Hello,

We build handling cells in which one robot works with several grippers and tools of up to 120 kg. We need a pneumatic tool changer for the wrist: the robot half, which picks up and releases tools on command. You will draw the passive tool half later, under a separate order, to suit this one. We expect to take 300 robot halves a year. It is a premium product: reliability comes before price.

The wrist flange is ISO 9409-1-125-6-M10, with an 80 H7 recess and two opposite 10 mm pin holes on the 125 mm circle. The changer must go on and come off complete. Keep the distance from wrist face to tool face under 45 mm and the mass under 2.8 kg. Apart from hoses and leads, nothing may reach further than 115 mm from the wrist axis.

The coupled joint must hold 12,000 N pulling it apart, 2,400 N m of bending and, in an emergency stop, 5,400 N m of torsion. Those ratings apply at 5.5 bar; the supply varies from 4.1 to 6.9 bar. Locking and unlocking should take 0.1 s each. If the air fails, the tool must not fall. The halls are between +5 and +60 °C.

Five air lines must pass through to the tool, with G3/8 ports and at least 7 mm clear bore. Our valve drives the lock through two G1/8 ports.

The controller needs separate "locked" and "unlocked" signals, 24 V PNP, over three-pin M8 leads. Please leave a place for an optional tool-present switch. We also need two faces for our add-on modules, which use four M4 screws on 50 x 18 mm with two 4 mm dowels midway between the rows.

Regards

The designer's answer:

**What the joint must carry**

The 120 kg tool weighs only 1,177 N, so the ratings govern. Under 2,400 N m the tool tips over the edge of the body. At the round rim, 80 mm out, that pulls on the lock with 2,400 / 0.080 = 30 kN; over a flat, 70 mm out, with 34 kN. Torsion of 5,400 N m needs its own parts, since a round lock can't resist it.

**A wedge, because a bare piston is too big**

A piston that pulled the tool in directly would need 12,000 N / 0.55 N/mm² = 21,800 mm², a bore of 167 mm. That would swallow the wrist's 125 mm bolt circle. I use a 74 mm bore, which gives 2,365 N at 5.5 bar, and let a cam multiply it. The cam pushes six 12 mm balls outward through a collar and under a 40° cone in the tool half. The tool half therefore needs no moving parts.

The final cam slope is 6°. With 60 N of seal drag and friction of 0.08 (4.6°), each ball is pressed outward with (2,305 / 6) / tan 10.6° = 2.05 kN.

**Changing slopes in a 14 mm stroke**

The balls' centres must move from 23.8 to 27.7 mm off the axis. A single 6° cone would need 3.9 / tan 6° = 37 mm of stroke, and the changer would be about 60 mm thick. So a 45° nose and a 30° cone do most of the travel, and the 6° cone only clamps. Clamping comes at 12 mm of stroke; the last 2 mm can take up 2 x tan 6° = 0.21 mm of wear.

Between entry and clamping the cam has a crest and, behind it, a waist that lets the balls' centres in by 0.2 mm. If the cam ever creeps back, it rests there while the tool hangs down. A lock spring is the other safeguard, but as drawn it would have to fold into the 7 mm between the piston's web and the cover, and unlocking would work against it.

The cam is 100Cr6, hardened and ground. The collar is hardened 420 stainless, since at most 3.4 mm of metal remains above the ball holes, on the side that takes the pull. Each hole narrows from 12.2 to 11.5 mm at the outside, which keeps the balls in. Six M6 screws of class 10.9 hold the collar; 34 kN is 5.7 kN each on average, against a proof load of 830 x 20.1 = 16.7 kN.

**The stack from wrist to tool**

The thickness adds up as 8.9 mm to the underside of the collar's floor, 14 mm of stroke, 9.4 mm of piston, a 1.45 mm gap and a 3 mm recess for the cover: 36.75 mm. The collar closes the front of the cylinder and stops the lock at both ends. The rear cover also forms the wrist pilot, so one 6061 piece does two jobs.

The body is 7075 aluminium and weighs about 1.08 kg. The same body in steel would weigh 3.0 kg, over the limit by itself.

**Pins and dowels for torsion**

Two guide pins on a 133.4 mm circle each take 5,400 / 0.1334 = 40.5 kN. The force acts about 5.7 mm above the support, and bends the 12.48 mm shank to about 1,200 MPa. That calls for hardened steel.

Pins fitted straight into the aluminium would press its edge with about 815 MPa, well over its 500 MPa yield. A hardened bush of 22 mm, which bears over 20.8 mm of its length, brings the peak to 40,500 / (22 x 20.8) x 5.57 = 493 MPa, only just under the yield; 5.57 allows for the tilting load.

At the wrist, two 10 mm dowels would take 43 kN each if the bolts' friction carried nothing. Their M6 pulling thread reaches past the joint, which leaves 50.3 mm² and 860 MPa in shear. One dowel alone would see 1,720 MPa, so both holes are used.

**Air through the joint**

Each G3/8 port meets an 8.5 mm hole that ends in a rubber bushing, moulded over a brass sleeve and pushed into the tool face. The bushing stands 3.6 mm proud and seals against the tool half. I leave out check valves, so the lines must be shut off before a tool is released.

The two G1/8 ports lie one behind the other. Their ducts, like the sensor holes, open at the ends of the cylinder, outside the path of the piston's seal.

**Two switches that watch the piston**

Two bought inductive sensors look through the cylinder wall, 12 and 31.5 mm behind the tool face. Their faces stand 0.38 mm from the piston, of 0.8 mm assured on steel. Aluminium would cut that range to about 0.3 mm, so the piston is nickel-plated C45. "Unlocked" goes off after 0.8 mm of stroke. "Locked" comes on at 10.9 mm, past the waist at 9.6 mm, so a cam that has slipped back shouldn't report locked.

A block reaches over the sensors' M8 plugs and right-angle sockets, and is open to the rear. The two 3.5 mm leads leave sideways through a rubber grommet, clear of the wrist. The block's front has a bay for the optional switch, and its top is one module face; the body's lower flat is the other.

**Making 300 a year**

Volume is too low for casting or forging tools. The round pieces are turned, with milling where needed; block and holders are milled. Hardened parts are ground where they fit or slide. The body is hard anodised, because its bore is the running surface. Only the air bushing needs a mould; the lead grommet is laser cut from sheet. Balls, O-rings, screws, dowels, sensors and cordsets are bought.

**Assembly and service**

The collar's and block's dowels and the pin bushes are pressed into the body first, then the collar is screwed down. The piston enters from the rear. The balls go in from inside the collar, followed by the cam. Its screw is tightened with the piston at half stroke, where the collar's ground bore centres the cam. Then come the cover, pins, bushings, sensors, sockets, block and wrist dowels.

The wrist bolts go in from the tool face, so the changer mounts complete. Pins unscrew with a 4 mm key, and bushings can be replaced from the front. Four screws free the block and give access to the sensors.

**Check against the brief**

- Pull of 12,000 N: the piston holds it, but how far the balls bed in is to be tested. Even without friction the pull drives the cam back with only 12,000 x tan 40° x tan 6° = 1,060 N, against 1,760 N from the piston at 4.1 bar.
- Bending of 2,400 N m: to be tested. Without friction the push-back would exceed the piston's force; at friction 0.05 I estimate 1.4 kN against 2.4 kN. If the greased lock has too little friction, the 6° cone must be made shallower. The collar's metal above the ball holes must also be worked out for this load.
- Torsion of 5,400 N m: not met as drawn, and to be tested once changed. The wrist dowels sit only 10 mm deep in aluminium, at an average of over 430 MPa, and see 860 MPa in shear, so the wrist bolts must carry part by friction. The seats of the pin bushes, at 493 MPa, have almost no margin either. Tilting lifts the dowels' edge pressure well past the yield, so before release the body must be made thicker and seat dowels and bushes deeper. How deep has to be worked out with the bolts' clamping force, and each dowel ends behind a bush, so the two must share the gain. The thickness allows 8 mm more, but over the body's 13,400 mm² that alone weighs 0.3 kg, all that is still free.
- Air failure: not met as drawn, and to be tested once changed. The 6° cone stays wedged above a friction of tan 6° = 0.105, which grease may undercut. The cam then drops to its waist, the tool sags about 0.4 mm, and if it hangs straight down its weight resists further movement with 1,177 x tan 40° x tan 12° = 210 N. The full ratings don't apply in that state. Before release, a spring behind the piston must therefore be added to keep the lock closed without air, whichever way the tool hangs. Its force has to be worked out, and unlocking at 4.1 bar must still overcome it. The model doesn't have this spring yet, nor the thicker body and the deeper seats for dowels and bushes.
- Locking and unlocking in 0.1 s each: to be tested. The 3 mm duct feeds a narrow gap behind the piston; both must grow if that is too slow.
- Thickness: met as drawn, 36.75 mm of 45. Reach: met, 102 mm of 115, at the block's upper edge.
- Mass: met as drawn. The aim is 2.25 kg; the pieces add up to about 2.5 kg. Whether the thicker body, longer bushes and lock spring stay under 2.8 kg must still be checked. With the full 8 mm they don't, unless other pieces become lighter.
- Wrist flange and complete mounting: met, with six clearance holes for M10 bolts and two 10 mm dowels on 125 mm and a 79.98 mm pilot. Coming off complete: to be tested, since the two dowels may sit tight in the wrist's holes. Their wrist ends must then be ground to slip.
- Air lines: met, five with 8.5 mm clear of 7 needed. Lock ports: met, two G1/8.
- Switch bay: met, 41 x 8.2 mm and 5.5 mm deep. Module faces: met, two, each with four M4 on 50 x 18 mm and two 4 mm dowel holes midway. Signals: two, 24 V PNP on M8 plugs, but their switching points are to be tested, since the resting piston reaches only 0.8 mm past the rear sensor's axis. If that is too little, its rear edge must be lengthened. "Locked" also comes on with no tool; only the optional switch can tell.
- Temperature, +5 to +60 °C: met by the NBR seals, good for about -30 to +100 °C, and the metals; the sensors and cordsets must be bought to suit.
- Price: not costed.

The balls touch the cam at points, with an estimated 5.6 GPa at 2 kN. ISO 76 sets 4.2 GPa for balls at rest, so they will bed in, and more under full bending. The spare stroke is there for that, but whether it suffices must be worked out before release; if not, the lock needs more or larger balls.

design.py (build123d, millimetres) builds the pieces and their assembly, and ends with product, the parts list, where each made piece names the folder of its shop programs. Its other words: bodies: what moves as one, the first standing still; joins: how the copies of a body hold; joints: a tree, each at 0 in the pose drawn; holds_by: the pair that keeps a setting, or hand, or load; stops: copies that meet at the end of a range; followers: pushed along until they touch; cables: drawn only; order: each copy with the way it comes from, and how far; show: about six seconds of the product at work; stands: false if it is held, hung or bolted down; mounted: what a wall, door or bench holds; pushed: stays until it is moved on; part_of: the larger machine; carries: the load of its use; yearly: how many are made in a year; spec: the ratings, loads, sizes and flows of such a product; aside: pushed off its place meanwhile; drives: what moves each axis; tools: tool points with their payload. Part 1 of 2:

FILE: design.py
"""Pneumatic robot tool changer, robot half, 120 kg size, drawn unlocked.

Pieces are laid out on the tool face: z runs toward the tool, y toward the sensor block, and angles go anticlockwise from +x.
"""

from math import cos, pi, radians, sin, tan

from build123d import *


# Threads and drills
PITCH = {2.5: 0.45, 3: 0.5, 4: 0.7, 5: 0.8, 6: 1.0, 8: 1.25, 10: 1.5}
CLEARANCE = {3: 3.4, 4: 4.5, 6: 6.6}
POINT = 0.5 / tan(radians(59))  # a drill's point, for each mm of its diameter
RUN_OUT = 2  # pitches drilled past a thread
REAM_STOCK, REAM_ROOM = 0.2, 0.6  # a reamed hole is drilled so much smaller and deeper
LEAD_IN = 0.3
SUNK = 0.2  # flanges lie so far under the two mating faces

# Body
BODY_D, BODY_T, FLAT, BODY_CHAMFER = 160, 36.75, 70, 0.5
NOTCH_W, NOTCH_FLOOR, NOTCH_R, NOTCH_LIP_R = 35, 51.5, 5, 3
SEAT_D, SEAT_DEPTH = 100, 8.5  # H8
BORE_D, BORE_LEAD_ANGLE = 74, 25  # H8 cylinder
# Ducts and sensor holes open into a relief at each end of the cylinder; the piston's seal goes in through the rear one without touching it
BORE_RELIEF_D, FRONT_RELIEF_Z, REAR_RELIEF_Z = 74.8, -13.2, -29.9
BORE_LEAD = (BORE_RELIEF_D - BORE_D) / 2 / tan(radians(BORE_LEAD_ANGLE))
RECESS_D, RECESS_DEPTH = 98, 3  # H8, takes the pilot cover

# Wrist face, ISO 9409-1-125-6-M10
WRIST_R, WRIST_HOLE, POCKET_D = 62.5, 10.7, 16.5
POCKET_DEPTH = 22
WRIST_ANGLES = range(0, 360, 60)
PILOT_D, PILOT_H, PILOT_CHAMFER = 79.98, 3.8, 0.8  # 80 h7
# Two opposite dowels share the tool's torsion; for a flange with one pin hole, the second is drawn by its thread
WRIST_DOWEL_D, WRIST_DOWEL_L, WRIST_DOWEL_DEPTH, WRIST_DOWEL_ANGLES = 10, 18, 10, (30, 210)  # H7
PULL_THREAD, PULL_DEPTH = 6, 10  # ISO 8735

# Pass-through air, ISO 228 G3/8
AIR_R, AIR_ANGLES, AIR_HOLE = 63.5, (20, 140, 160, 320, 340), 8.5
PORT_Z, PORT_FACE, PORT_SPOT = -19.3, 79, 23
G38_D, G38_PITCH, G38_DRILL, G38_DEPTH, G38_DRILLED = 16.66, 1.337, 15, 10.5, 18
BUSH_SEAT_D, BUSH_SEAT_DEPTH, BUSH_SQUEEZE = 15, 6.5, 0.7  # squeezes the wall by 13 %
BUSH_BEAD_D, BUSH_BEAD_H, BUSH_STEP_D, BUSH_STEP_H = 18.2, 1.5, 15.2, 2.6
BUSH_LIP_D, BUSH_H, BUSH_BORE = 11.6, 3.6, 9.5
SLEEVE_D, SLEEVE_TOP = 10.5, -0.8
SLEEVE_L = BUSH_SEAT_DEPTH + SLEEVE_TOP

# Lock and unlock air, ISO 228 G1/8
DRIVE_ANGLE, DRIVE_SPOT, DUCT_D = 200, 15, 3
G18_D, G18_PITCH, G18_DRILL, G18_DEPTH, G18_DRILLED = 9.73, 0.907, 8.8, 8, 13
UNLOCK_PORT_Z, LOCK_PORT_Z = -12, -28.8

# Collar
COLLAR_D, COLLAR_BORE, COLLAR_H, COLLAR_NOSE, COLLAR_ROOT_R = 60, 44, 20.1, 2.6, 0.6
FLANGE_T, PILOT_PLAY = SEAT_DEPTH - SUNK, 0.06
FLOOR_TOP, FLOOR_BOTTOM, FLOOR_BOSS_D, FLOOR_R = -6.7, -8.9, 48, 0.5  # stops the cam going back and the piston going forward
GLAND_D, GLAND_TOP, GLAND_LAND, GLAND_LEAD = 27, -3.7, 1, 0.7  # the boss round the stem's seal
UNDERCUT_D, UNDERCUT_Z, UNDERCUT_W = 44.3, -6.1, 3  # the ground bore runs out in it
FLANGE_R, COLLAR_SCREW_ANGLES, COLLAR_SCREW_L = 43, range(0, 360, 60), 14
COLLAR_CBORE_D, COLLAR_CBORE_DEPTH, CBORE_R, COLLAR_THREAD_DEPTH = 11, 6.1, 0.5, 13.5
SMALL_SCREW_ANGLE, SMALL_SCREW_L, SMALL_CBORE_D, SMALL_CBORE_DEPTH = 30, 12, 6.5, 3.1
HANDLING_D, HANDLING_ANGLES = 7, (160, 335)
JACK_D, JACK_ANGLES = 5, (145, 285)
COLLAR_DOWEL_D, COLLAR_DOWEL_L, COLLAR_DOWEL_ANGLE, COLLAR_DOWEL_DEPTH = 6, 16, 270, 12
COLLAR_DOWEL_HOLE = 6.2  # the dowel only clocks the collar, and the hole moves in the quench
DOWEL_GRIP, DOWEL_SLIP, DOWEL_OVER = 0.02, 0.03, 0.01  # reamed under where a dowel stays, over where it slips; m6
M3_THREAD_DEPTH = 8

# Balls; their row stands within 0.04 of its height over the tool face, since the collar's back is ground to a gauge in the holes
BALL_D, BALL_Z, BALL_R, BALL_ANGLES = 12, 10.6, 26, range(0, 360, 60)
BALL_HOLE, BALL_MOUTH, LIP_ANGLE = 12.2, 11.5, 14  # the hole narrows, so that the ball can't fall out
LIP_START = COLLAR_D / 2 - (BALL_HOLE - BALL_MOUTH) / 2 / tan(radians(LIP_ANGLE))

# The tool half's race, sold separately: a bore of 60.3 and a cone at 40 degrees to the face, which seats the balls on radius 27.7 +-0.05.
# Stroke and ball radius: home 0, 23.8; crest 7.6, 27.38; waist 9.6, 27.18; locking cone from 11.5, 27.65; clamped 12, 27.7; stop 14, 27.9.
# With friction 0.08 at cam, hole and race, and 60 N of seal drag, 5.5 bar presses each ball with 2.05 kN and clamps the faces with 12.9 kN.
# The bending rating pushes the cam back with 1.4 kN at friction 0.05, against the piston's 2.4 kN.
STROKE = 14

# Cam, from its rim backward: nose, entry cone, crest, reverse taper, ramp, locking cone and guide land; angles are to the axis
CAM_Z, CAM_H, CAM_RIM_D, CAM_RIM_R = FLOOR_TOP, 14.2, 36.8, 2.5
NOSE_ANGLE, NOSE_D, NOSE_R = 45, 40.6, 3
ENTRY_ANGLE, CREST_D, CREST_R = 30, 43.1, 3
CATCH_ANGLE, WAIST_D, WAIST_R = 12, 41.9, 1
RAMP_ANGLE, SHOULDER_D, SHOULDER_R = 20, 43.3, 2
LOCK_ANGLE, CAM_D = 6, 43.95  # the land runs in the collar's ground bore and takes the balls' side load
DISH_D, DISH_FLOOR_D, DISH_FLOOR, DISH_R, DISH_EDGE_R, CAM_SCREW_L = 32, 28, 5.9, 2.5, 0.5, 16
CAM_RECESS_D, CAM_RECESS, CAM_CHAMFER = 29, 3.2, 0.8  # clear the gland and the floor's corner

# Sensors: the steel piston's front edge switches "locked" on and its rear edge "unlocked" off, each as it passes the sensor's axis
SENSOR_Z = (-12, -31.5)
UNLOCKED_TO = 0.8  # of stroke; "locked" is on from 10.9, which is 1.3 past the waist

# Piston: a cup, open to the rear
PISTON_D, PISTON_CHAMFER, PISTON_CUP_D, PISTON_WEB, PISTON_ROOT_R = 73.85, 0.3, 66, 4, 0.8
PISTON_Z = SENSOR_Z[1] - UNLOCKED_TO
PISTON_T = FLOOR_BOTTOM - STROKE - PISTON_Z
PISTON_CUP = PISTON_T - PISTON_WEB
COVER_Z = RECESS_DEPTH - BODY_T
STEM_BORE, STEM_D, STEM_LEAD, STEM_THREAD_DEPTH = 20.2, 19.94, 1, 15  # the stem touches only its seal
STEM_TOP = CAM_Z + CAM_RECESS - PISTON_Z
SPANNER_D, SPANNER_R, SPANNER_DEPTH = 5, 22, 2.5

# NBR O-rings (bore, cord) and their grooves
PISTON_RING, PISTON_GROOVE_D, PISTON_GROOVE_W, PISTON_GROOVE_Z = (70, 2), 70.65, 2.65, 3.5  # its path lies between the two reliefs
STEM_RING, STEM_GROOVE_D, STEM_GROOVE_W, STEM_GROOVE_R = (20, 2), 23.3, 2.65, 0.5
STEM_GROOVE_Z = GLAND_TOP - GLAND_LAND - STEM_GROOVE_W / 2
FACE_RING, FACE_GROOVE_D, FACE_GROOVE_W, FACE_GROOVE_DEPTH = (75, 1.5), 78, 2.1, 1.15  # both bear on their outer wall: the body's step, the cover's groove
SENSOR_RING, SENSOR_GLAND_D, SENSOR_GLAND_DEPTH = (3, 1), 4.6, 1.3

# Pilot cover
COVER_FLANGE_T = RECESS_DEPTH - SUNK
COVER_SCREW_R, COVER_SCREW_ANGLES, COVER_SCREW_L = 44.5, range(45, 360, 60), 8
CSK_HEAD_D, COVER_SINK = 6.72, 0.1  # ISO 10642 M3

# Guide pins: each runs on, without a shoulder, through a hardened bush, which spreads the tool's torsion over the depth of its seat
PIN_R, PIN_ANGLES = 66.7, (40, 220)
PIN_D, PIN_PROUD, PIN_STRAIGHT, PIN_TIP_D, PIN_NOSE_R = 12.7, 30.15, 7.2, 9.2, 2.2
PIN_SHANK_D, PIN_SHANK_TOP, PIN_SHANK_RAMP, PIN_PLAY = 12.5, 3, 0.7, 0.02
PIN_KEY, PIN_KEY_DEPTH, PIN_KEY_DRILL, PIN_KEY_DRILLED = 4, 5, 4.1, 7
PIN_BUSH_D, PIN_SEAT, PIN_BUSH_PRESS, PIN_BUSH_LEAD = 22, 22, 0.04, 1  # depth
PIN_H, PIN_BUSH_L = PIN_PROUD + SUNK, PIN_SEAT - SUNK
STUD_D, STUD_L, STUD_CHAMFER = 8, 14, 1  # only holds the pin in
STUD_NECK_D, STUD_NECK_L, STUD_RAMP, STUD_ROOT_R = 6, 2, 1.2, 0.6  # DIN 76 thread relief

# Sensor block: x along it, y from its front to its back, z up from the body's flat
BLOCK_L, BLOCK_W, BLOCK_H, BLOCK_CHAMFER = 78, 30, 24.7, 1
BLOCK_SCREW_X, BLOCK_SCREW_Y, BLOCK_SCREW_L = 35, (4, 26), 25
BLOCK_THREAD_DEPTHS = (11.5, 7.5)  # the front pair runs into the wrist bolts' pockets
RELIEF, RELIEF_R, LEDGE_H = 8, 4, 19
BLOCK_DOWEL_D, BLOCK_DOWEL_L, BLOCK_DOWEL_X, BLOCK_DOWEL_Y, BLOCK_DOWEL_DEPTH = 4, 10, 25, 26, 6
BAY_L, BAY_H, BAY_Z, BAY_DEPTH, BAY_CHAMFER = 41, 8.2, 12.4, 5.5, 1.4  # bay for an optional tool-present switch
BAY_SLOT_W, BAY_SLOT_DEPTH, TONGUE_R, TONGUE_FOOT, BAY_SCREW = 3, 8, 4, -0.5, 2.5
TICK_X, TICK_D, TICK_DEPTH = 4.8, 1.5, 0.2
ROOM_L, ROOM_FRONT, ROOM_H, ROOM_R = 39, 7.5, 17, 5.5  # open to the rear; its roof keeps the sockets on their plugs
GATE_W, GATE_H, LEAD_D, LEAD_PITCH = 12, 15, 3.5, 6.5  # the leads leave sideways, clear of any wrist or adapter
GROMMET_X, GROMMET_W, GROMMET_H, GROMMET_T = -30, 16, 17, 3  # squeezed 12 % between block and body, which closes it on the leads

# Module faces: four M4 on 50 x 18 and two 4 H7
MODULE_X, MODULE_Y, MODULE_THREAD_DEPTH, MODULE_DOWEL_D, MODULE_DOWEL_DEPTH = 25, (4, 22), 6, 4, 6
MODULE_DOWEL_Y = sum(MODULE_Y) / 2

# Sensors and their holders: the barrel's shoulder stands on the holder's floor, which sets the face 0.38 from the piston, of 0.8 assured
SENSOR_D, SENSOR_L, SENSOR_NOSE_D, SENSOR_NOSE_L, SENSOR_HOLE = 4, 12, 3, 15, 3.1
HOLDER_LEFT, HOLDER_RIGHT, HOLDER_FRONT, HOLDER_BACK, HOLDER_H, HOLDER_FLOOR = -9.5, 12.4, -7, 4, 9, 0.8
FOOT_H, JAW_X, SLIT_W, WING_BACK, WING_R = 3, 4.5, 0.7, -1, 2
SAW_D, SAW_Y, SAW_Z = 16, -5, 11  # the upright slit ends in the saw's arc
CLAMP_Y, CLAMP_Z, CLAMP_HOLE, CLAMP_SCREW_L, CLAMP_THREAD_DEPTH = -4.3, 6.3, 3.2, 10, 11.5  # grips with over 200 N against the air's 5 N
FOOT_SCREW, FOOT_SCREW_L, FOOT_THREAD_DEPTH = (9.3, -0.5), 8, 6.5

# Each sensor ends in an M8 plug, IEC 61076-2-104, and takes the right-angle snap socket of a cordset
PLUG_D, PLUG_CONE, PLUG_L, SNAP_D, SNAP_L, SNAP_BARB = 8, 1, 5, 6.5, 4, 0.3
PLUG_BORE, PLUG_MOUTH, PLUG_PIN_D, PLUG_PIN_R, PLUG_PIN_L = 5.4, 6, 1, 1.7, 5
SOCKET_D, SOCKET_H, SOCKET_ARM_Z, SOCKET_ARM_D, SOCKET_ARM_L, SOCKET_TAIL_D, SOCKET_TAIL_L = 8.5, 17, 12, 8, 13, 5.5, 7
SOCKET_ANGLES = (0, 35)
SOCKET_Z = HOLDER_FLOOR + SENSOR_L + PLUG_L
LEAD_Z = NOTCH_FLOOR + SOCKET_Z + SOCKET_ARM_Z - FLAT

DOWN = (Align.CENTER, Align.CENTER, Align.MAX)
UP = (Align.CENTER, Align.CENTER, Align.MIN)


def polar(r, angle, z=0):
    return (r * cos(radians(angle)), r * sin(radians(angle)), z)


def radial(r, angle, z):
    """A place whose z points away from the wrist axis."""
    return Plane(polar(r, angle, z), x_dir=(0, 0, -1), z_dir=polar(1, angle)).location


def from_rear(r, angle, z):
    return Pos(polar(r, angle, z)) * Rot(180, 0, 0)


def on_top(x, height, back):
    """A place above the wrist axis whose z points up and whose y points to the wrist."""
    return Pos(x, height, -back) * Rot(-90, 0, 0)


def half_section(points, rounds=()):
    """A section to revolve about Z, from (radius, z) corners; rounds pairs corners with fillet radii."""
    with BuildSketch() as section:
        with BuildLine():
            Polyline(*points, close=True)
        make_face()
        for corner, radius in rounds:
            fillet(section.vertices().sort_by_distance((*corner, 0))[0], radius)
    return Plane.XZ * section.sketch


def lead_in(d, size=LEAD_IN):
    Cone(d / 2 - size, d / 2 + size, 2 * size, align=DOWN, mode=Mode.SUBTRACT)


def flat_hole(d, depth):
    Cylinder(d / 2, depth, align=DOWN, mode=Mode.SUBTRACT)


def rounded_counterbore(d, depth):
    section = half_section([(0, 0), (d / 2, 0), (d / 2, -depth), (0, -depth)], [((d / 2, -depth), CBORE_R)])
    with BuildPart() as room:
        revolve(section, Axis.Z)
    return room.part


def drilled_hole(d, depth):
    flat_hole(d, depth)
    with Locations((0, 0, -depth)):
        Cone(0, d / 2, POINT * d, align=DOWN, mode=Mode.SUBTRACT)


def tap_drill(d):
    return round(d - PITCH[d], 2 if d < 3 else 1)


def tapped_hole(d, depth):
    drilled_hole(tap_drill(d), depth + RUN_OUT * PITCH[d])
    flat_hole(d, depth)


def reamed_hole(d, depth):
    drilled_hole(round(d - REAM_STOCK, 1), depth + REAM_ROOM)
    flat_hole(d, depth)
    lead_in(d)


def module_holes():
    """The module pattern, on a face whose y runs from the tool face to the wrist."""
    with Locations(*[(x, y) for x in (-MODULE_X, MODULE_X) for y in MODULE_Y]):
        tapped_hole(4, MODULE_THREAD_DEPTH)
    with Locations((-MODULE_X, MODULE_DOWEL_Y), (MODULE_X, MODULE_DOWEL_Y)):
        reamed_hole(MODULE_DOWEL_D, MODULE_DOWEL_DEPTH)


def bore_relief(depth):
    flat_hole(BORE_RELIEF_D, depth)
    with Locations((0, 0, -depth)):
        Cone(BORE_D / 2, BORE_RELIEF_D / 2, BORE_LEAD, align=DOWN, mode=Mode.SUBTRACT)


def cam_flank():
    """The cam's corners from its rim to its land, as (diameter, z, fillet radius)."""
    corners = [(CAM_RIM_D, CAM_H, CAM_RIM_R)]
    for angle, d, r in ((NOSE_ANGLE, NOSE_D, NOSE_R), (ENTRY_ANGLE, CREST_D, CREST_R), (CATCH_ANGLE, WAIST_D, WAIST_R), (RAMP_ANGLE, SHOULDER_D, SHOULDER_R), (LOCK_ANGLE, CAM_D, 0)):
        before, z, _ = corners[-1]
        corners.append((d, z - abs(d - before) / 2 / tan(radians(angle)), r))
    return corners


BLOCK_SCREWS = [(x, y) for x in (-BLOCK_SCREW_X, BLOCK_SCREW_X) for y in BLOCK_SCREW_Y]
BLOCK_DOWELS = [(x, BLOCK_DOWEL_Y) for x in (-BLOCK_DOWEL_X, BLOCK_DOWEL_X)]
DRIVE_PORTS = tuple(zip((UNLOCK_PORT_Z, LOCK_PORT_Z), SENSOR_Z))  # each duct lies level with a sensor


def make_body():
    with BuildPart() as body:
        with BuildSketch() as outline:
            Circle(BODY_D / 2)
            Rectangle(BODY_D, 2 * FLAT, mode=Mode.INTERSECT)
            with Locations((0, FLAT)):
                RectangleRounded(NOTCH_W, 2 * (FLAT - NOTCH_FLOOR), NOTCH_R, mode=Mode.SUBTRACT)
            fillet(outline.vertices().group_by(Axis.Y)[-1].sort_by(Axis.X)[1:3], NOTCH_LIP_R)
        extrude(amount=-BODY_T)
        chamfer(body.edges().group_by(Axis.Z)[0] + body.edges().group_by(Axis.Z)[-1], BODY_CHAMFER)

        # Collar seat, cylinder and cover recess
        flat_hole(SEAT_D, SEAT_DEPTH)
        lead_in(SEAT_D)
        flat_hole(FACE_GROOVE_D, SEAT_DEPTH + FACE_GROOVE_DEPTH)
        bore_relief(-FRONT_RELIEF_Z)
        flat_hole(BORE_D, BODY_T)
        with Locations(from_rear(0, 0, -BODY_T)):
            flat_hole(RECESS_D, RECESS_DEPTH)
            lead_in(RECESS_D)
            bore_relief(BODY_T + REAR_RELIEF_Z)
        with Locations(*[polar(FLANGE_R, a, -SEAT_DEPTH) for a in COLLAR_SCREW_ANGLES]):
            tapped_hole(6, COLLAR_THREAD_DEPTH)
        with Locations(polar(FLANGE_R, SMALL_SCREW_ANGLE, -SEAT_DEPTH), *[from_rear(COVER_SCREW_R, a, COVER_Z) for a in COVER_SCREW_ANGLES]):
            tapped_hole(3, M3_THREAD_DEPTH)
        with Locations(polar(FLANGE_R, COLLAR_DOWEL_ANGLE, -SEAT_DEPTH)):
            reamed_hole(COLLAR_DOWEL_D - DOWEL_GRIP, COLLAR_DOWEL_DEPTH)

        # Wrist bolts and dowels
        with Locations(*[polar(WRIST_R, a) for a in WRIST_ANGLES]):
            CounterBoreHole(WRIST_HOLE / 2, POCKET_D / 2, POCKET_DEPTH)
        with Locations(*[from_rear(WRIST_R, a, -BODY_T) for a in WRIST_DOWEL_ANGLES]):
            reamed_hole(WRIST_DOWEL_D, WRIST_DOWEL_DEPTH)

        # Seats of the guide pins' bushes, H7
        with Locations(*[polar(PIN_R, a) for a in PIN_ANGLES]):
            CounterBoreHole(STUD_D / 2, PIN_BUSH_D / 2, PIN_SEAT)

        # Pass-through air
        with Locations(*[polar(AIR_R, a) for a in AIR_ANGLES]):
            flat_hole(BUSH_SEAT_D, BUSH_SEAT_DEPTH)
            lead_in(BUSH_SEAT_D)
            flat_hole(AIR_HOLE, -PORT_Z)
        with Locations(*[radial(PORT_FACE, a, PORT_Z) for a in AIR_ANGLES]):
            Cylinder(PORT_SPOT / 2, BODY_D / 2 - PORT_FACE + 1, align=UP, mode=Mode.SUBTRACT)
            drilled_hole(G38_DRILL, G38_DRILLED)
            flat_hole(G38_D, G38_DEPTH)
            lead_in(G38_D)

        # Lock and unlock air
        for port_z, duct_z in DRIVE_PORTS:
            with Locations(radial(PORT_FACE, DRIVE_ANGLE, port_z)):
                Cylinder(DRIVE_SPOT / 2, BODY_D / 2 - PORT_FACE + 1, align=UP, mode=Mode.SUBTRACT)
                flat_hole(G18_DRILL, G18_DRILLED)
                flat_hole(G18_D, G18_DEPTH)
                lead_in(G18_D)
            with Locations(radial(PORT_FACE, DRIVE_ANGLE, duct_z)):
                flat_hole(DUCT_D, PORT_FACE)

        # Sensors in the notch, the block above it, a module below
        with Locations(*[on_top(0, NOTCH_FLOOR, -z) for z in SENSOR_Z]):
            flat_hole(SENSOR_GLAND_D, SENSOR_GLAND_DEPTH)
            flat_hole(SENSOR_HOLE, NOTCH_FLOOR)
            with Locations(FOOT_SCREW):
                tapped_hole(3, FOOT_THREAD_DEPTH)
        for y, depth in zip(BLOCK_SCREW_Y, BLOCK_THREAD_DEPTHS):
            with Locations(on_top(-BLOCK_SCREW_X, FLAT, y), on_top(BLOCK_SCREW_X, FLAT, y)):
                tapped_hole(4, depth)
        with Locations(*[on_top(x, FLAT, y) for x, y in BLOCK_DOWELS]):
            reamed_hole(BLOCK_DOWEL_D - DOWEL_GRIP, BLOCK_DOWEL_DEPTH)
        with Locations(Rot(0, 0, 180) * on_top(0, FLAT, 0)):
            module_holes()
    return body.part


def make_collar():
    r, bore, flange, stem = COLLAR_D / 2, COLLAR_BORE / 2, (SEAT_D - PILOT_PLAY) / 2, STEM_BORE / 2
    groove_front, groove_back = STEM_GROOVE_Z + STEM_GROOVE_W / 2, STEM_GROOVE_Z - STEM_GROOVE_W / 2
    boss, gland = FLOOR_BOSS_D / 2, GLAND_D / 2
    section = half_section([
        (bore + LEAD_IN, COLLAR_H), (r - COLLAR_NOSE, COLLAR_H), (r, COLLAR_H - COLLAR_NOSE), (r, -SUNK),
        (flange - LEAD_IN, -SUNK), (flange, -SUNK - LEAD_IN), (flange, LEAD_IN - SEAT_DEPTH), (flange - LEAD_IN, -SEAT_DEPTH),
        (boss - FLOOR_BOTTOM - SEAT_DEPTH, -SEAT_DEPTH), (boss, FLOOR_BOTTOM), (stem + GLAND_LEAD, FLOOR_BOTTOM), (stem, FLOOR_BOTTOM + GLAND_LEAD),
        (stem, groove_back), (STEM_GROOVE_D / 2, groove_back), (STEM_GROOVE_D / 2, groove_front), (stem, groove_front),
        (stem, GLAND_TOP), (gland, GLAND_TOP), (gland, FLOOR_TOP), (bore, FLOOR_TOP),
        (bore, UNDERCUT_Z), (UNDERCUT_D / 2, UNDERCUT_Z), (UNDERCUT_D / 2, UNDERCUT_Z + UNDERCUT_W), (bore, UNDERCUT_Z + UNDERCUT_W), (bore, COLLAR_H - LEAD_IN),
    ], [((r, -SUNK), COLLAR_ROOT_R), *[((x, FLOOR_TOP), FLOOR_R) for x in (gland, bore)], *[((STEM_GROOVE_D / 2, z), STEM_GROOVE_R) for z in (groove_front, groove_back)]])
    with BuildPart() as collar:
        revolve(section, Axis.Z)
        with Locations(*[radial(r, a, BALL_Z) for a in BALL_ANGLES]):
            lead_in(BALL_MOUTH)
        with Locations(*[radial(LIP_START, a, BALL_Z) for a in BALL_ANGLES]):
            flat_hole(BALL_HOLE, LIP_START - bore + 2)
            Cone(BALL_HOLE / 2, BALL_MOUTH / 2, r - LIP_START, align=UP, mode=Mode.SUBTRACT)
        with Locations(*[polar(FLANGE_R, a, -SUNK) for a in COLLAR_SCREW_ANGLES]):
            flat_hole(CLEARANCE[6], FLANGE_T)
            add(rounded_counterbore(COLLAR_CBORE_D, COLLAR_CBORE_DEPTH), mode=Mode.SUBTRACT)
        with Locations(polar(FLANGE_R, SMALL_SCREW_ANGLE, -SUNK)):
            flat_hole(CLEARANCE[3], FLANGE_T)
            add(rounded_counterbore(SMALL_CBORE_D, SMALL_CBORE_DEPTH), mode=Mode.SUBTRACT)
        for d, angles in ((HANDLING_D, HANDLING_ANGLES), (JACK_D, JACK_ANGLES), (COLLAR_DOWEL_HOLE, [COLLAR_DOWEL_ANGLE])):
            with Locations(*[polar(FLANGE_R, a, -SUNK) for a in angles]):
                flat_hole(d, FLANGE_T)
    return collar.part


def make_cam():
    r, hole, recess, flank = CAM_D / 2, CLEARANCE[6] / 2, CAM_RECESS_D / 2, cam_flank()
    section = half_section([
        (DISH_D / 2, CAM_H), *[(d / 2, z) for d, z, _ in flank], (r, CAM_CHAMFER), (r - CAM_CHAMFER, 0), (recess + LEAD_IN, 0), (recess, LEAD_IN),
        (recess, CAM_RECESS), (hole, CAM_RECESS), (hole, DISH_FLOOR), (DISH_FLOOR_D / 2, DISH_FLOOR),
    ], [*[((d / 2, z), radius) for d, z, radius in flank if radius], ((DISH_D / 2, CAM_H), DISH_EDGE_R), ((DISH_FLOOR_D / 2, DISH_FLOOR), DISH_R), ((recess, CAM_RECESS), FLOOR_R)])
    with BuildPart() as cam:
        revolve(section, Axis.Z)
    return cam.part


def make_piston():
    r, stem, root, cup, c = PISTON_D / 2, STEM_D / 2, PISTON_GROOVE_D / 2, PISTON_CUP_D / 2, PISTON_CHAMFER
    back, front = PISTON_GROOVE_Z - PISTON_GROOVE_W / 2, PISTON_GROOVE_Z + PISTON_GROOVE_W / 2
    section = half_section([
        (0, PISTON_CUP), (cup, PISTON_CUP), (cup, c), (cup + c, 0), (r - c, 0), (r, c), (r, back), (root, back), (root, front), (r, front),
        (r, PISTON_T - c), (r - c, PISTON_T), (stem, PISTON_T), (stem, STEM_TOP - STEM_LEAD),
        (stem - STEM_LEAD * tan(radians(BORE_LEAD_ANGLE)), STEM_TOP), (0, STEM_TOP),
    ], [((stem, PISTON_T), PISTON_ROOT_R), ((cup, PISTON_CUP), PISTON_ROOT_R)])
    with BuildPart() as piston:
        revolve(section, Axis.Z)
        with Locations((0, 0, STEM_TOP)):
            tapped_hole(6, STEM_THREAD_DEPTH)
        with Locations(from_rear(SPANNER_R, 0, PISTON_CUP), from_rear(SPANNER_R, 180, PISTON_CUP)):
            flat_hole(SPANNER_D, SPANNER_DEPTH)
    return piston.part


def make_pilot_cover():
    r, pilot, end = (RECESS_D - PILOT_PLAY) / 2, PILOT_D / 2, -RECESS_DEPTH - PILOT_H
    section = half_section([
        (0, 0), (r - LEAD_IN, 0), (r, -LEAD_IN), (r, LEAD_IN - COVER_FLANGE_T), (r - LEAD_IN, -COVER_FLANGE_T),
        (pilot, -COVER_FLANGE_T), (pilot, end + PILOT_CHAMFER), (pilot - PILOT_CHAMFER, end), (0, end),
    ])
    with BuildPart() as cover:
        revolve(section, Axis.Z)
        with BuildSketch():
            Circle(FACE_GROOVE_D / 2)
            Circle(FACE_GROOVE_D / 2 - FACE_GROOVE_W, mode=Mode.SUBTRACT)
        extrude(amount=-FACE_GROOVE_DEPTH, mode=Mode.SUBTRACT)
        with Locations(*[from_rear(COVER_SCREW_R, a, -COVER_FLANGE_T) for a in COVER_SCREW_ANGLES]):
            CounterSinkHole(CLEARANCE[3] / 2, CSK_HEAD_D / 2 + COVER_SINK, COVER_FLANGE_T, 90)
    return cover.part


def make_guide_pin():
    r, shank, stud, neck = PIN_D / 2, (PIN_SHANK_D - PIN_PLAY) / 2, STUD_D / 2, STUD_NECK_D / 2
    seat, end, c = -PIN_BUSH_L, -PIN_BUSH_L - STUD_L, STUD_CHAMFER
    section = half_section([
        (0, PIN_H), (PIN_TIP_D / 2, PIN_H), (r, PIN_STRAIGHT), (r, PIN_SHANK_TOP + PIN_SHANK_RAMP), (shank, PIN_SHANK_TOP),
        (shank, seat + LEAD_IN), (shank - LEAD_IN, seat), (neck, seat), (neck, seat - STUD_NECK_L), (stud, seat - STUD_NECK_L - STUD_RAMP),
        (stud, end + c), (stud - c, end), (0, end),
    ], [((PIN_TIP_D / 2, PIN_H), PIN_NOSE_R), ((neck, seat), STUD_ROOT_R)])
    with BuildPart() as pin:
        revolve(section, Axis.Z)
        with Locations((0, 0, PIN_H)):
            drilled_hole(PIN_KEY_DRILL, PIN_KEY_DRILLED)
        with BuildSketch(Plane.XY.offset(PIN_H)):
            RegularPolygon(PIN_KEY / 2, 6, major_radius=False)
        extrude(amount=-PIN_KEY_DEPTH, mode=Mode.SUBTRACT)
    return pin.part


def make_pin_bush():
    r, bore, end = (PIN_BUSH_D + PIN_BUSH_PRESS) / 2, PIN_SHANK_D / 2, -PIN_BUSH_L
    section = half_section([
        (bore + LEAD_IN, 0), (r, 0), (r, end + PIN_BUSH_LEAD), (r - LEAD_IN, end), (bore, end), (bore, -LEAD_IN),
    ])
    with BuildPart() as bush:
        revolve(section, Axis.Z)
    return bush.part


def make_air_bushing():
    shank, bead, step, lip, bore = (BUSH_SEAT_D + BUSH_SQUEEZE) / 2, BUSH_BEAD_D / 2, BUSH_STEP_D / 2, BUSH_LIP_D / 2, BUSH_BORE / 2
    section = half_section([
        (bore, BUSH_H), (lip, BUSH_H), (lip + BUSH_H - BUSH_STEP_H, BUSH_STEP_H), (step, BUSH_STEP_H), (step, BUSH_BEAD_H), (bead, BUSH_BEAD_H), (bead, 0),
        (shank, 0), (shank, 1 - BUSH_SEAT_DEPTH), (shank - 0.5, -BUSH_SEAT_DEPTH), (SLEEVE_D / 2, -BUSH_SEAT_DEPTH), (SLEEVE_D / 2, SLEEVE_TOP), (bore, SLEEVE_TOP),
    ], [((bead, BUSH_BEAD_H), 1), ((step, BUSH_STEP_H), 0.6), ((lip, BUSH_H), 1), ((bore, BUSH_H), 0.3)])
    with BuildPart() as bushing:
        revolve(section, Axis.Z)
    return bushing.part


def make_bushing_sleeve():
    with BuildPart() as sleeve:
        with Locations((0, 0, SLEEVE_TOP)):
            Cylinder(SLEEVE_D / 2, SLEEVE_L, align=DOWN)
            flat_hole(AIR_HOLE, SLEEVE_L)
    return sleeve.part


BAY_TOP, BAY_BOTTOM, BAY_SLOT_X = BAY_Z + BAY_H / 2, BAY_Z - BAY_H / 2, (BAY_L - BAY_SLOT_W) / 2


def bay_outlines(grow):
    """The bay, its right corner relief and its lead slot with the tongue's round end, each grown by so much."""
    w, tongue_end = BAY_SLOT_W + 2 * grow, BAY_SLOT_W - BAY_L / 2
    with BuildSketch() as bay:
        with Locations((0, BAY_Z)):
            Rectangle(2 * BAY_SLOT_X, BAY_H + 2 * grow)
    with BuildSketch() as relief:
        with Locations((BAY_SLOT_X, BAY_Z)):
            SlotCenterToCenter(BAY_H, w, rotation=90)
    with BuildSketch() as slot:
        with Locations((-BAY_SLOT_X, 0)):
            SlotCenterToCenter(2 * BAY_TOP - BAY_SLOT_W, w, rotation=90)
    with BuildSketch() as nose:
        with Locations((-BAY_SLOT_X, -BAY_SLOT_W)):
            Rectangle(tongue_end + BAY_SLOT_X + TONGUE_R, BAY_Z + BAY_SLOT_W, align=Align.MIN)
        with Locations((0, (BAY_BOTTOM + TONGUE_FOOT) / 2)):
            RectangleRounded(-2 * (tongue_end + grow), BAY_BOTTOM - TONGUE_FOOT - 2 * grow, TONGUE_R - grow, mode=Mode.SUBTRACT)
    return [Plane.XZ * s.sketch for s in (bay, relief, slot, nose)]


def make_sensor_block():
    with BuildPart() as block:
        with BuildSketch() as outline:
            Rectangle(BLOCK_L, BLOCK_W, align=(Align.CENTER, Align.MIN))
            chamfer(outline.vertices(), BLOCK_CHAMFER)
        extrude(amount=BLOCK_H)
        chamfer(block.edges().group_by(Axis.Z)[0], BLOCK_CHAMFER)

        # Corner reliefs, fixing holes and the module face
        with BuildSketch(Plane.XY.offset(LEDGE_H)):
            with Locations((0, BLOCK_W / 2)), GridLocations(BLOCK_L, BLOCK_W, 2, 2):
                RectangleRounded(2 * RELIEF, 2 * RELIEF, RELIEF_R)
        extrude(amount=BLOCK_H, mode=Mode.SUBTRACT)
        chamfer(block.edges().group_by(Axis.Z)[-1], BLOCK_CHAMFER)
        with Locations(*BLOCK_SCREWS):
            Hole(CLEARANCE[4] / 2)
        with Locations(*[Pos(x, y) * Rot(180, 0, 0) for x, y in BLOCK_DOWELS]):
            reamed_hole(BLOCK_DOWEL_D + DOWEL_SLIP, BLOCK_DOWEL_DEPTH)
        with Locations((0, 0, BLOCK_H)):
            module_holes()

        # The bay in the front
        for wall, mouth, depth in zip(bay_outlines(0), bay_outlines(BAY_CHAMFER), (BAY_DEPTH, BAY_DEPTH, BAY_SLOT_DEPTH, BAY_DEPTH)):
            extrude(wall, depth, dir=(0, 1, 0), mode=Mode.SUBTRACT)
            loft([mouth, Pos(0, BAY_CHAMFER, 0) * wall], ruled=True, mode=Mode.SUBTRACT)
        with Locations(Pos(0, BAY_DEPTH, BAY_Z) * Rot(90, 0, 0)):
            flat_hole(BAY_SCREW, ROOM_FRONT)
        for z, way in ((BAY_TOP, 1), (BAY_BOTTOM, -1)):
            with Locations(Pos(TICK_X, BAY_CHAMFER / 2, z + way * BAY_CHAMFER / 2) * Rot(45 * way, 0, 0) * Pos(0, TICK_DEPTH - TICK_D / 2, 0)):
                Cylinder(TICK_D / 2, 3 * BAY_CHAMFER, mode=Mode.SUBTRACT)

        # Room for the sockets, the gate for their leads and its grommet's pocket
        with BuildSketch():
            with Locations((0, ROOM_FRONT)):
                RectangleRounded(ROOM_L, BLOCK_W, ROOM_R, align=(Align.CENTER, Align.MIN))
        extrude(amount=ROOM_H, mode=Mode.SUBTRACT)
        with BuildSketch():
            with Locations((-BLOCK_L / 2, BLOCK_W / 2)):
                Rectangle(BLOCK_L, GATE_W)
            with Locations((GROMMET_X, BLOCK_W / 2)):
                SlotCenterToCenter(GROMMET_W, GROMMET_T, rotation=90)
        extrude(amount=GATE_H, mode=Mode.SUBTRACT)
    return block.part


def make_lead_grommet():
    with BuildPart() as grommet:
        with BuildSketch():
            with Locations((0, GATE_H / 2)):
                Rectangle(GROMMET_W, GROMMET_H)
            with Locations((0, LEAD_Z)), GridLocations(LEAD_PITCH, 0, 2, 1):
                Circle(LEAD_D / 2, mode=Mode.SUBTRACT)
        extrude(amount=GROMMET_T)
    return grommet.part


def make_sensor_holder():
    with BuildPart() as holder:
        with BuildSketch() as plan:
            with BuildLine():
                Polyline((HOLDER_LEFT, HOLDER_FRONT), (HOLDER_RIGHT, HOLDER_FRONT), (HOLDER_RIGHT, HOLDER_BACK), (-JAW_X, HOLDER_BACK), (-JAW_X, WING_BACK), (HOLDER_LEFT, WING_BACK), close=True)
            make_face()
            fillet(plan.vertices().filter_by_position(Axis.Y, WING_BACK, HOLDER_BACK), WING_R)
        extrude(amount=HOLDER_H)
        with Locations((JAW_X, 0, FOOT_H)):
            Box(HOLDER_RIGHT, -4 * HOLDER_FRONT, HOLDER_H, align=(Align.MIN, Align.CENTER, Align.MIN), mode=Mode.SUBTRACT)
        with Locations((-SLIT_W / 2, 0, FOOT_H)):  # two slits free the jaw
            Box(HOLDER_RIGHT, -4 * HOLDER_FRONT, SLIT_W, align=(Align.MIN, Align.CENTER, Align.MIN), mode=Mode.SUBTRACT)
        with Locations(Pos(0, SAW_Y, SAW_Z) * Rot(0, 90, 0)):
            Cylinder(SAW_D / 2, SLIT_W, mode=Mode.SUBTRACT)
        with Locations((0, 0, HOLDER_H)):
            CounterBoreHole(SENSOR_HOLE / 2, SENSOR_D / 2, HOLDER_H - HOLDER_FLOOR)
            lead_in(SENSOR_D)
        with Locations(FOOT_SCREW):
            Hole(CLEARANCE[3] / 2)
        with Locations(Pos(JAW_X, CLAMP_Y, CLAMP_Z) * Rot(0, 90, 0)):
            flat_hole(CLAMP_HOLE, JAW_X)
            tapped_hole(3, CLAMP_THREAD_DEPTH)
    return holder.part


# Bought pieces

CAP_HEADS = {3: (5.5, 2.5), 4: (7, 3), 6: (10, 5)}  # ISO 4762: head and key


def make_cap_screw(d, length):
    head, key = CAP_HEADS[d]
    with BuildPart() as screw:
        Cylinder(head / 2, d, align=UP)
        Cylinder(d / 2, length, align=DOWN)
        chamfer(screw.edges().group_by(Axis.Z)[-1], 0.05 * head)
        chamfer(screw.edges().group_by(Axis.Z)[0], 0.6 * PITCH[d])
        with BuildSketch(Plane.XY.offset(d)):
            RegularPolygon(key / 2, 6, major_radius=False, rotation=30)
        extrude(amount=-0.55 * d, mode=Mode.SUBTRACT)
    return screw.part


def make_cover_screw(d=3, key=2):
    with BuildPart() as screw:
        Cone(d / 2, CSK_HEAD_D / 2, (CSK_HEAD_D - d) / 2, align=DOWN)
        Cylinder(d / 2, COVER_SCREW_L, align=DOWN)
        chamfer(screw.edges().group_by(Axis.Z)[0], 0.6 * PITCH[d])
        with BuildSketch():
            RegularPolygon(key / 2, 6, major_radius=False)
        extrude(amount=-0.44 * d, mode=Mode.SUBTRACT)
    return screw.part


def make_clamp_screw(d=3, head=5.6, high=2.4):
    with BuildPart() as screw:
        Cylinder(head / 2, high, align=UP)
        fillet(screw.edges().group_by(Axis.Z)[-1], 0.6 * high)
        Cylinder(d / 2, CLAMP_SCREW_L, align=DOWN)
        chamfer(screw.edges().group_by(Axis.Z)[0], 0.6 * PITCH[d])
        with Locations((0, 0, high)), PolarLocations(0, 2, angular_range=180):
            Box(d, d / 5, high / 2, align=DOWN, mode=Mode.SUBTRACT)
    return screw.part


def make_dowel(d, length):
    lead = 0.16 * d
    with BuildPart() as dowel:
        Cylinder((d + DOWEL_OVER) / 2, length, align=UP)
        fillet(dowel.edges().group_by(Axis.Z)[-1], 0.08 * d)
        chamfer(dowel.edges().group_by(Axis.Z)[0], lead * tan(radians(15)), lead, reference=dowel.faces().sort_by(Axis.Z)[0])
    return dowel.part


def make_wrist_dowel():
    with BuildPart() as dowel:
        add(make_dowel(WRIST_DOWEL_D, WRIST_DOWEL_L))
        with Locations((0, 0, WRIST_DOWEL_L)):
            tapped_hole(PULL_THREAD, PULL_DEPTH)
    return dowel.part


def make_ball():
    with BuildPart() as ball:
        Sphere(BALL_D / 2)
    return ball.part


def make_o_ring(size, inner, outer):
    """Seated midway between the two diameters of its gland."""
    with BuildPart() as ring:
        Torus((inner + outer) / 4, size[1] / 2)
    return ring.part


def snap_outline():
    """The plug's sleeve with its barb, upward from the socket's mouth."""
    r = SNAP_D / 2
    return [(r, 0), (r, SNAP_L / 2 - SNAP_BARB), (r + SNAP_BARB, SNAP_L / 2), (r, SNAP_L / 2 + 2 * SNAP_BARB), (r, SNAP_L)]


def plug_pins(mode):
    with Locations(*[polar(PLUG_PIN_R, a, SNAP_L - PLUG_MOUTH) for a in (90, 180, 270)]):  # pins 1, 4 and 3, which also key the plug
        Cylinder(PLUG_PIN_D / 2, PLUG_PIN_L, align=UP, mode=mode)


def make_sensor():
    nose, barrel, shoulder = SENSOR_NOSE_D / 2, SENSOR_D / 2, -PLUG_L - SENSOR_L
    face = shoulder - SENSOR_NOSE_L
    section = half_section([
        (0, face), (nose - LEAD_IN, face), (nose, face + LEAD_IN), (nose, shoulder), (barrel, shoulder), (barrel, -PLUG_L), (PLUG_D / 2, PLUG_CONE - PLUG_L), (PLUG_D / 2, 0),
        *snap_outline(), (PLUG_BORE / 2, SNAP_L), (PLUG_BORE / 2, SNAP_L - PLUG_MOUTH), (0, SNAP_L - PLUG_MOUTH),
    ])
    with BuildPart() as sensor:
        revolve(section, Axis.Z)
        plug_pins(Mode.ADD)
    return sensor.part


def make_cordset_socket():
    r, core = SOCKET_D / 2, PLUG_BORE / 2
    section = half_section([
        (0, SOCKET_H), (r, SOCKET_H), (r, 0), *snap_outline(), (core, SNAP_L), (core, SNAP_L - PLUG_MOUTH), (0, SNAP_L - PLUG_MOUTH),
    ], [((r, SOCKET_H), SOCKET_H - SOCKET_ARM_Z - SOCKET_ARM_D / 2)])
    with BuildPart() as socket:
        revolve(section, Axis.Z)
        plug_pins(Mode.SUBTRACT)
        with Locations(Pos(0, 0, SOCKET_ARM_Z) * Rot(0, -90, 0)):
            Cylinder(SOCKET_ARM_D / 2, SOCKET_ARM_L, align=UP)
            with Locations((0, 0, SOCKET_ARM_L)):
                Cone(SOCKET_ARM_D / 2, SOCKET_TAIL_D / 2, SOCKET_TAIL_L, align=UP)
    return socket.part

# Places: the unit stands on its lower flat, with the tool face toward -x
FACE = Plane((0, 0, FLAT), x_dir=(0, -1, 0), z_dir=(-1, 0, 0)).location
BLOCK = FACE * on_top(0, FLAT, 0)
HOLDERS = [FACE * on_top(0, NOTCH_FLOOR, -z) for z in SENSOR_Z]
PLUGS = [place * Pos(0, 0, SOCKET_Z) * Rot(0, 0, a) for place, a in zip(HOLDERS, SOCKET_ANGLES)]
RING_SINK = FACE_GROOVE_DEPTH / 2

if __name__ == "__main__":
    ball, pin, pin_bush, bushing, sleeve = make_ball(), make_guide_pin(), make_pin_bush(), make_air_bushing(), make_bushing_sleeve()
    holder, sensor, clamp_screw, foot_screw = make_sensor_holder(), make_sensor(), make_clamp_screw(), make_cap_screw(3, FOOT_SCREW_L)
    collar_screw, block_screw, cover_screw = make_cap_screw(6, COLLAR_SCREW_L), make_cap_screw(4, BLOCK_SCREW_L), make_cover_screw()
    socket, block_dowel, wrist_dowel = make_cordset_socket(), make_dowel(BLOCK_DOWEL_D, BLOCK_DOWEL_L), make_wrist_dowel()
    face_ring, sensor_ring = make_o_ring(FACE_RING, FACE_RING[0], FACE_GROOVE_D), make_o_ring(SENSOR_RING, SENSOR_NOSE_D, SENSOR_GLAND_D)
    assembly = Compound(children=[
        FACE * make_body(),  # Body-1
        FACE * make_collar(),  # Collar-1
        FACE * Pos(polar(FLANGE_R, COLLAR_DOWEL_ANGLE, -SEAT_DEPTH - COLLAR_DOWEL_DEPTH)) * make_dowel(COLLAR_DOWEL_D, COLLAR_DOWEL_L),  # Collar dowel-1
        *[FACE * Pos(polar(FLANGE_R, a, -SUNK - COLLAR_CBORE_DEPTH)) * collar_screw for a in COLLAR_SCREW_ANGLES],  # Collar screw
        FACE * Pos(polar(FLANGE_R, SMALL_SCREW_ANGLE, -SUNK - SMALL_CBORE_DEPTH)) * make_cap_screw(3, SMALL_SCREW_L),  # Flange screw-1
        FACE * Pos(0, 0, STEM_GROOVE_Z) * make_o_ring(STEM_RING, STEM_D, STEM_GROOVE_D),  # Stem seal-1
        *[FACE * Pos(0, 0, z) * face_ring for z in (-SEAT_DEPTH - RING_SINK, COVER_Z - RING_SINK)],  # Face seal
        FACE * Pos(0, 0, PISTON_Z) * make_piston(),  # Piston-1
        FACE * Pos(0, 0, PISTON_Z + PISTON_GROOVE_Z) * make_o_ring(PISTON_RING, PISTON_GROOVE_D, BORE_D),  # Piston seal-1
        FACE * Pos(0, 0, CAM_Z) * make_cam(),  # Cam-1
        FACE * Pos(0, 0, CAM_Z + DISH_FLOOR) * make_cap_screw(6, CAM_SCREW_L),  # Cam screw-1
        *[FACE * Pos(polar(BALL_R, a, BALL_Z)) * ball for a in BALL_ANGLES],  # Ball
        FACE * Pos(0, 0, COVER_Z) * make_pilot_cover(),  # Pilot cover-1
        *[FACE * from_rear(COVER_SCREW_R, a, COVER_Z - COVER_FLANGE_T + COVER_SINK) * cover_screw for a in COVER_SCREW_ANGLES],  # Cover screw
        *[FACE * Pos(polar(PIN_R, a, -SUNK)) * pin_bush for a in PIN_ANGLES],  # Pin bush
        *[FACE * Pos(polar(PIN_R, a, -SUNK)) * Rot(0, 0, 30) * pin for a in PIN_ANGLES],  # Guide pin
        *[FACE * Pos(polar(AIR_R, a)) * bushing for a in AIR_ANGLES],  # Air bushing
        *[FACE * Pos(polar(AIR_R, a)) * sleeve for a in AIR_ANGLES],  # Bushing sleeve
        *[FACE * from_rear(WRIST_R, a, WRIST_DOWEL_DEPTH - BODY_T) * wrist_dowel for a in WRIST_DOWEL_ANGLES],  # Wrist dowel
        *[place * holder for place in HOLDERS],  # Sensor holder
        *[place * sensor for place in PLUGS],  # Sensor
        *[place * Pos(0, 0, -SENSOR_GLAND_DEPTH / 2) * sensor_ring for place in HOLDERS],  # Sensor seal
        *[place * Pos(JAW_X, CLAMP_Y, CLAMP_Z) * Rot(0, 90, 0) * clamp_screw for place in HOLDERS],  # Clamp screw
        *[place * Pos(*FOOT_SCREW, FOOT_H) * foot_screw for place in HOLDERS],  # Holder screw
        BLOCK * make_sensor_block(),  # Sensor block-1
        *[BLOCK * Pos(x, y, -BLOCK_DOWEL_DEPTH) * block_dowel for x, y in BLOCK_DOWELS],  # Block dowel
        *[BLOCK * Pos(x, y, LEDGE_H) * block_screw for x, y in BLOCK_SCREWS],  # Block screw
        *[place * socket for place in PLUGS],  # Cordset socket
        BLOCK * Plane.YZ.location * Pos(BLOCK_W / 2, 0, GROMMET_X - GROMMET_T / 2) * make_lead_grommet(),  # Lead grommet-1
    ])


def spot(place, *point):
    return [round(v, 3) for v in (place * Pos(*point)).position]


def way(place, *direction):
    return [round(v, 5) for v in (place * Pos(*direction)).position - place.position]


def copies(name, count):
    return [f"{name}-{k + 1}" for k in range(count)]


def thread(male, d, pitch, start, end):
    return {"male": male, "d": d, "pitch": pitch, "from": list(start), "to": list(end)}


def cap_screw(d, length):
    return {"bought": f"ISO4762 M{d}x{length}", "finish": "#a9c4e0 zinc steel"}


def dowel(d, length, standard="ISO 8734"):
    return {"bought": f"hardened dowel pin {d} m6 x {length}, steel, {standard}", "material": "hardened steel, 60 HRC", "finish": "ground steel"}


def o_ring(size):
    return {"bought": "ORING {}x{}".format(*size), "material": "rubber NBR", "finish": "black rubber"}


TOOLWARD, WRISTWARD, UPWARD = way(FACE, 0, 0, 1), way(FACE, 0, 0, -1), [0, 0, 1]
BALLS = copies("Ball", len(BALL_ANGLES))
BALL_OUT = LIP_START + (BALL_HOLE * cos(radians(LIP_ANGLE)) - BALL_D) / 2 / sin(radians(LIP_ANGLE))  # against the lip
BALL_IN = CAM_RIM_D / 2 - (BALL_Z - CAM_Z - CAM_H) * tan(radians(NOSE_ANGLE)) + BALL_D / 2 / cos(radians(NOSE_ANGLE))  # against the retracted cam's nose
LEAD_Y = (BLOCK_W - LEAD_PITCH) / 2, (BLOCK_W + LEAD_PITCH) / 2
RATED_BAR, PEAK_BAR, FORCE_PER_BAR = 5.5, 6.9, 0.1 * pi * BORE_D**2 / 4
AXIAL_RATING, BENDING_RATING, TORSION_RATING = 12000, 2400, 5400  # N, N m, N m

product = {
    "name": "Pneumatic robot tool changer, robot half, 120 kg",
    "yearly": 300,
    # Collar and cover screws are class 10.9. All machine screws and the guide pins go in with medium threadlocker.
    # Collar, cam, balls and pins carry lithium complex grease with molybdenum disulphide.
    "pieces": {
        "Body": {"folder": "body", "material": "aluminium 7075-T6", "finish": "#303034 anodised aluminium",
                 "threads": [thread(False, STUD_D, PITCH[STUD_D], polar(PIN_R, a, -PIN_SEAT), polar(PIN_R, a, -BODY_T)) for a in PIN_ANGLES]},
        "Collar": {"folder": "collar", "material": "stainless steel 420", "finish": "stainless steel"},
        "Cam": {"folder": "cam", "material": "bearing steel 100Cr6", "finish": "ground steel"},
        "Piston": {"folder": "piston", "material": "steel C45", "finish": "nickel"},
        "Pilot cover": {"folder": "pilot_cover", "material": "aluminium 6061-T6", "finish": "#303034 anodised aluminium"},
        "Guide pin": {"folder": "guide_pin", "material": "stainless steel 420", "finish": "stainless steel",
                      "threads": [thread(True, STUD_D, PITCH[STUD_D], (0, 0, -PIN_BUSH_L - STUD_NECK_L - STUD_RAMP), (0, 0, -PIN_BUSH_L - STUD_L))]},
        "Pin bush": {"folder": "pin_bush", "material": "stainless steel 420", "finish": "stainless steel"},
        "Air bushing": {"folder": "air_bushing", "material": "rubber NBR", "finish": "black rubber"},
        "Bushing sleeve": {"folder": "bushing_sleeve", "material": "brass C360", "finish": "brass"},
        "Sensor block": {"folder": "sensor_block", "material": "aluminium 6061-T6", "finish": "#303034 anodised aluminium"},
        "Sensor holder": {"folder": "sensor_holder", "material": "aluminium 6061-T6", "finish": "#303034 anodised aluminium"},
        "Lead grommet": {"folder": "lead_grommet", "material": "rubber NBR", "finish": "black rubber"},
        "Ball": {"bought": f"BALL {BALL_D}", "finish": "chrome"},
        "Collar screw": cap_screw(6, COLLAR_SCREW_L),
        "Flange screw": cap_screw(3, SMALL_SCREW_L),
        "Cam screw": cap_screw(6, CAM_SCREW_L),
        "Block screw": cap_screw(4, BLOCK_SCREW_L),
        "Holder screw": cap_screw(3, FOOT_SCREW_L),
        "Cover screw": {"bought": f"ISO10642 M3x{COVER_SCREW_L}", "finish": "#a9c4e0 zinc steel"},
        "Clamp screw": {"bought": f"ISO7045 M3x{CLAMP_SCREW_L}", "finish": "#a9c4e0 zinc steel"},
        "Collar dowel": dowel(COLLAR_DOWEL_D, COLLAR_DOWEL_L),
        "Block dowel": dowel(BLOCK_DOWEL_D, BLOCK_DOWEL_L),
        "Wrist dowel": dowel(WRIST_DOWEL_D, WRIST_DOWEL_L, "ISO 8735"),
        "Piston seal": o_ring(PISTON_RING),
        "Stem seal": o_ring(STEM_RING),
        "Face seal": o_ring(FACE_RING),
        "Sensor seal": o_ring(SENSOR_RING),
        "Sensor": {"bought": "inductive proximity sensor, 3 mm nose on a 4 mm barrel, flush, 1 mm range on steel, face tight to 10 bar, PNP NO, 24 V DC, 100 mA, with M8 plug, 3 pins",
                   "material": "stainless steel", "finish": "stainless steel", "grams": 3},
        "Cordset socket": {"bought": "M8 cordset, right-angle snap socket, 3 contacts, 60 V, 3 A, 5 m lead with free ends", "material": "TPU", "finish": "black plastic", "grams": 2},
    },
    "bodies": {"frame": ["Body-1"], "piston": ["Piston-1", "Piston seal-1", "Cam-1", "Cam screw-1"], **{f"ball {k + 1}": [name] for k, name in enumerate(BALLS)}},
    "joins": [
        *[[name, "Body-1", "press"] for name in ["Collar dowel-1", *copies("Block dowel", 2), *copies("Pin bush", 2), *copies("Air bushing", 5)]],
        *[[name, "Body-1", "press"] for name in copies("Wrist dowel", 2)],  # H7/m6 is a transition fit: tapped in, and trapped by the wrist
        *[[f"Air bushing-{k}", f"Bushing sleeve-{k}", "overmould"] for k in range(1, 6)],
        *[[f"Sensor holder-{k}", f"Sensor-{k}", "clamp"] for k in (1, 2)],
        *[[f"Cordset socket-{k}", f"Sensor-{k}", "snap"] for k in (1, 2)],
    ],
    "joints": [
        {"name": "lock", "type": "slide", "on": "frame", "moves": "piston", "at": spot(FACE, 0, 0, STEM_GROOVE_Z), "axis": TOOLWARD, "range": [0, STROKE]},
        # With no tool on, a ball lies loose between cam and lip, and also turns; "load" is the tool's race
        *[{"name": f"ball {k + 1}", "type": "slide", "on": "frame", "moves": f"ball {k + 1}", "at": spot(FACE, *polar(BALL_R, a, BALL_Z)), "axis": way(FACE, *polar(1, a)),
           "range": [round(BALL_IN - BALL_R, 2), round(BALL_OUT - BALL_R, 2)], "holds_by": "load"} for k, a in enumerate(BALL_ANGLES)],
    ],
    "stops": [{"joint": "lock", "at": 0, "between": ["Cam-1", "Collar-1"]}, {"joint": "lock", "at": STROKE, "between": ["Piston-1", "Collar-1"]},
              *[{"joint": f"ball {k + 1}", "at": round(r - BALL_R, 2), "between": [name, other]} for k, name in enumerate(BALLS) for r, other in ((BALL_IN, "Cam-1"), (BALL_OUT, "Collar-1"))]],
    "followers": [{"joint": f"ball {k + 1}", "between": [name, "Cam-1"], "pushed": True} for k, name in enumerate(BALLS)],
    # The ratings are for locking; unlocking works on the ring round the stem and gives 7 % less
    "drives": [{"joint": "lock", "by": ["Body-1", "Piston-1"], "rated": round(RATED_BAR * FORCE_PER_BAR), "peak": round(PEAK_BAR * FORCE_PER_BAR), "speed": STROKE * 10}],
    "tools": [{"on": "Collar-1", "at": spot(FACE, 0, 0, 0), "payload_kg": 120}],
    # Supply: 24 V DC from a fused output of the robot's controller, 0.25 A in all, on pins 1 (+) and 3 (0 V) of each sensor's plug; the air valve is the robot's.
    # Sensor-1 (locked): Cordset socket-1, whose three-core lead takes pin 4 to a PNP input. Sensor-2 (unlocked): the same by Cordset socket-2.
    # Both read the piston, so "locked" is also on without a tool; the switch in the block's bay, if fitted, tells that by a lead of its own.
    "cables": [{"d": LEAD_D, "finish": "black rubber", "through": [
        ["frame", spot(place, -SOCKET_ARM_L - SOCKET_TAIL_L, 0, SOCKET_ARM_Z), way(place, -1, 0, 0)],
        *[["frame", spot(BLOCK, x, y, LEAD_Z), way(BLOCK, -1, 0, 0)] for x in (GROMMET_X + GROMMET_T / 2, -BLOCK_L / 2 - LEAD_D)]]} for place, y in zip(PLUGS, LEAD_Y)],
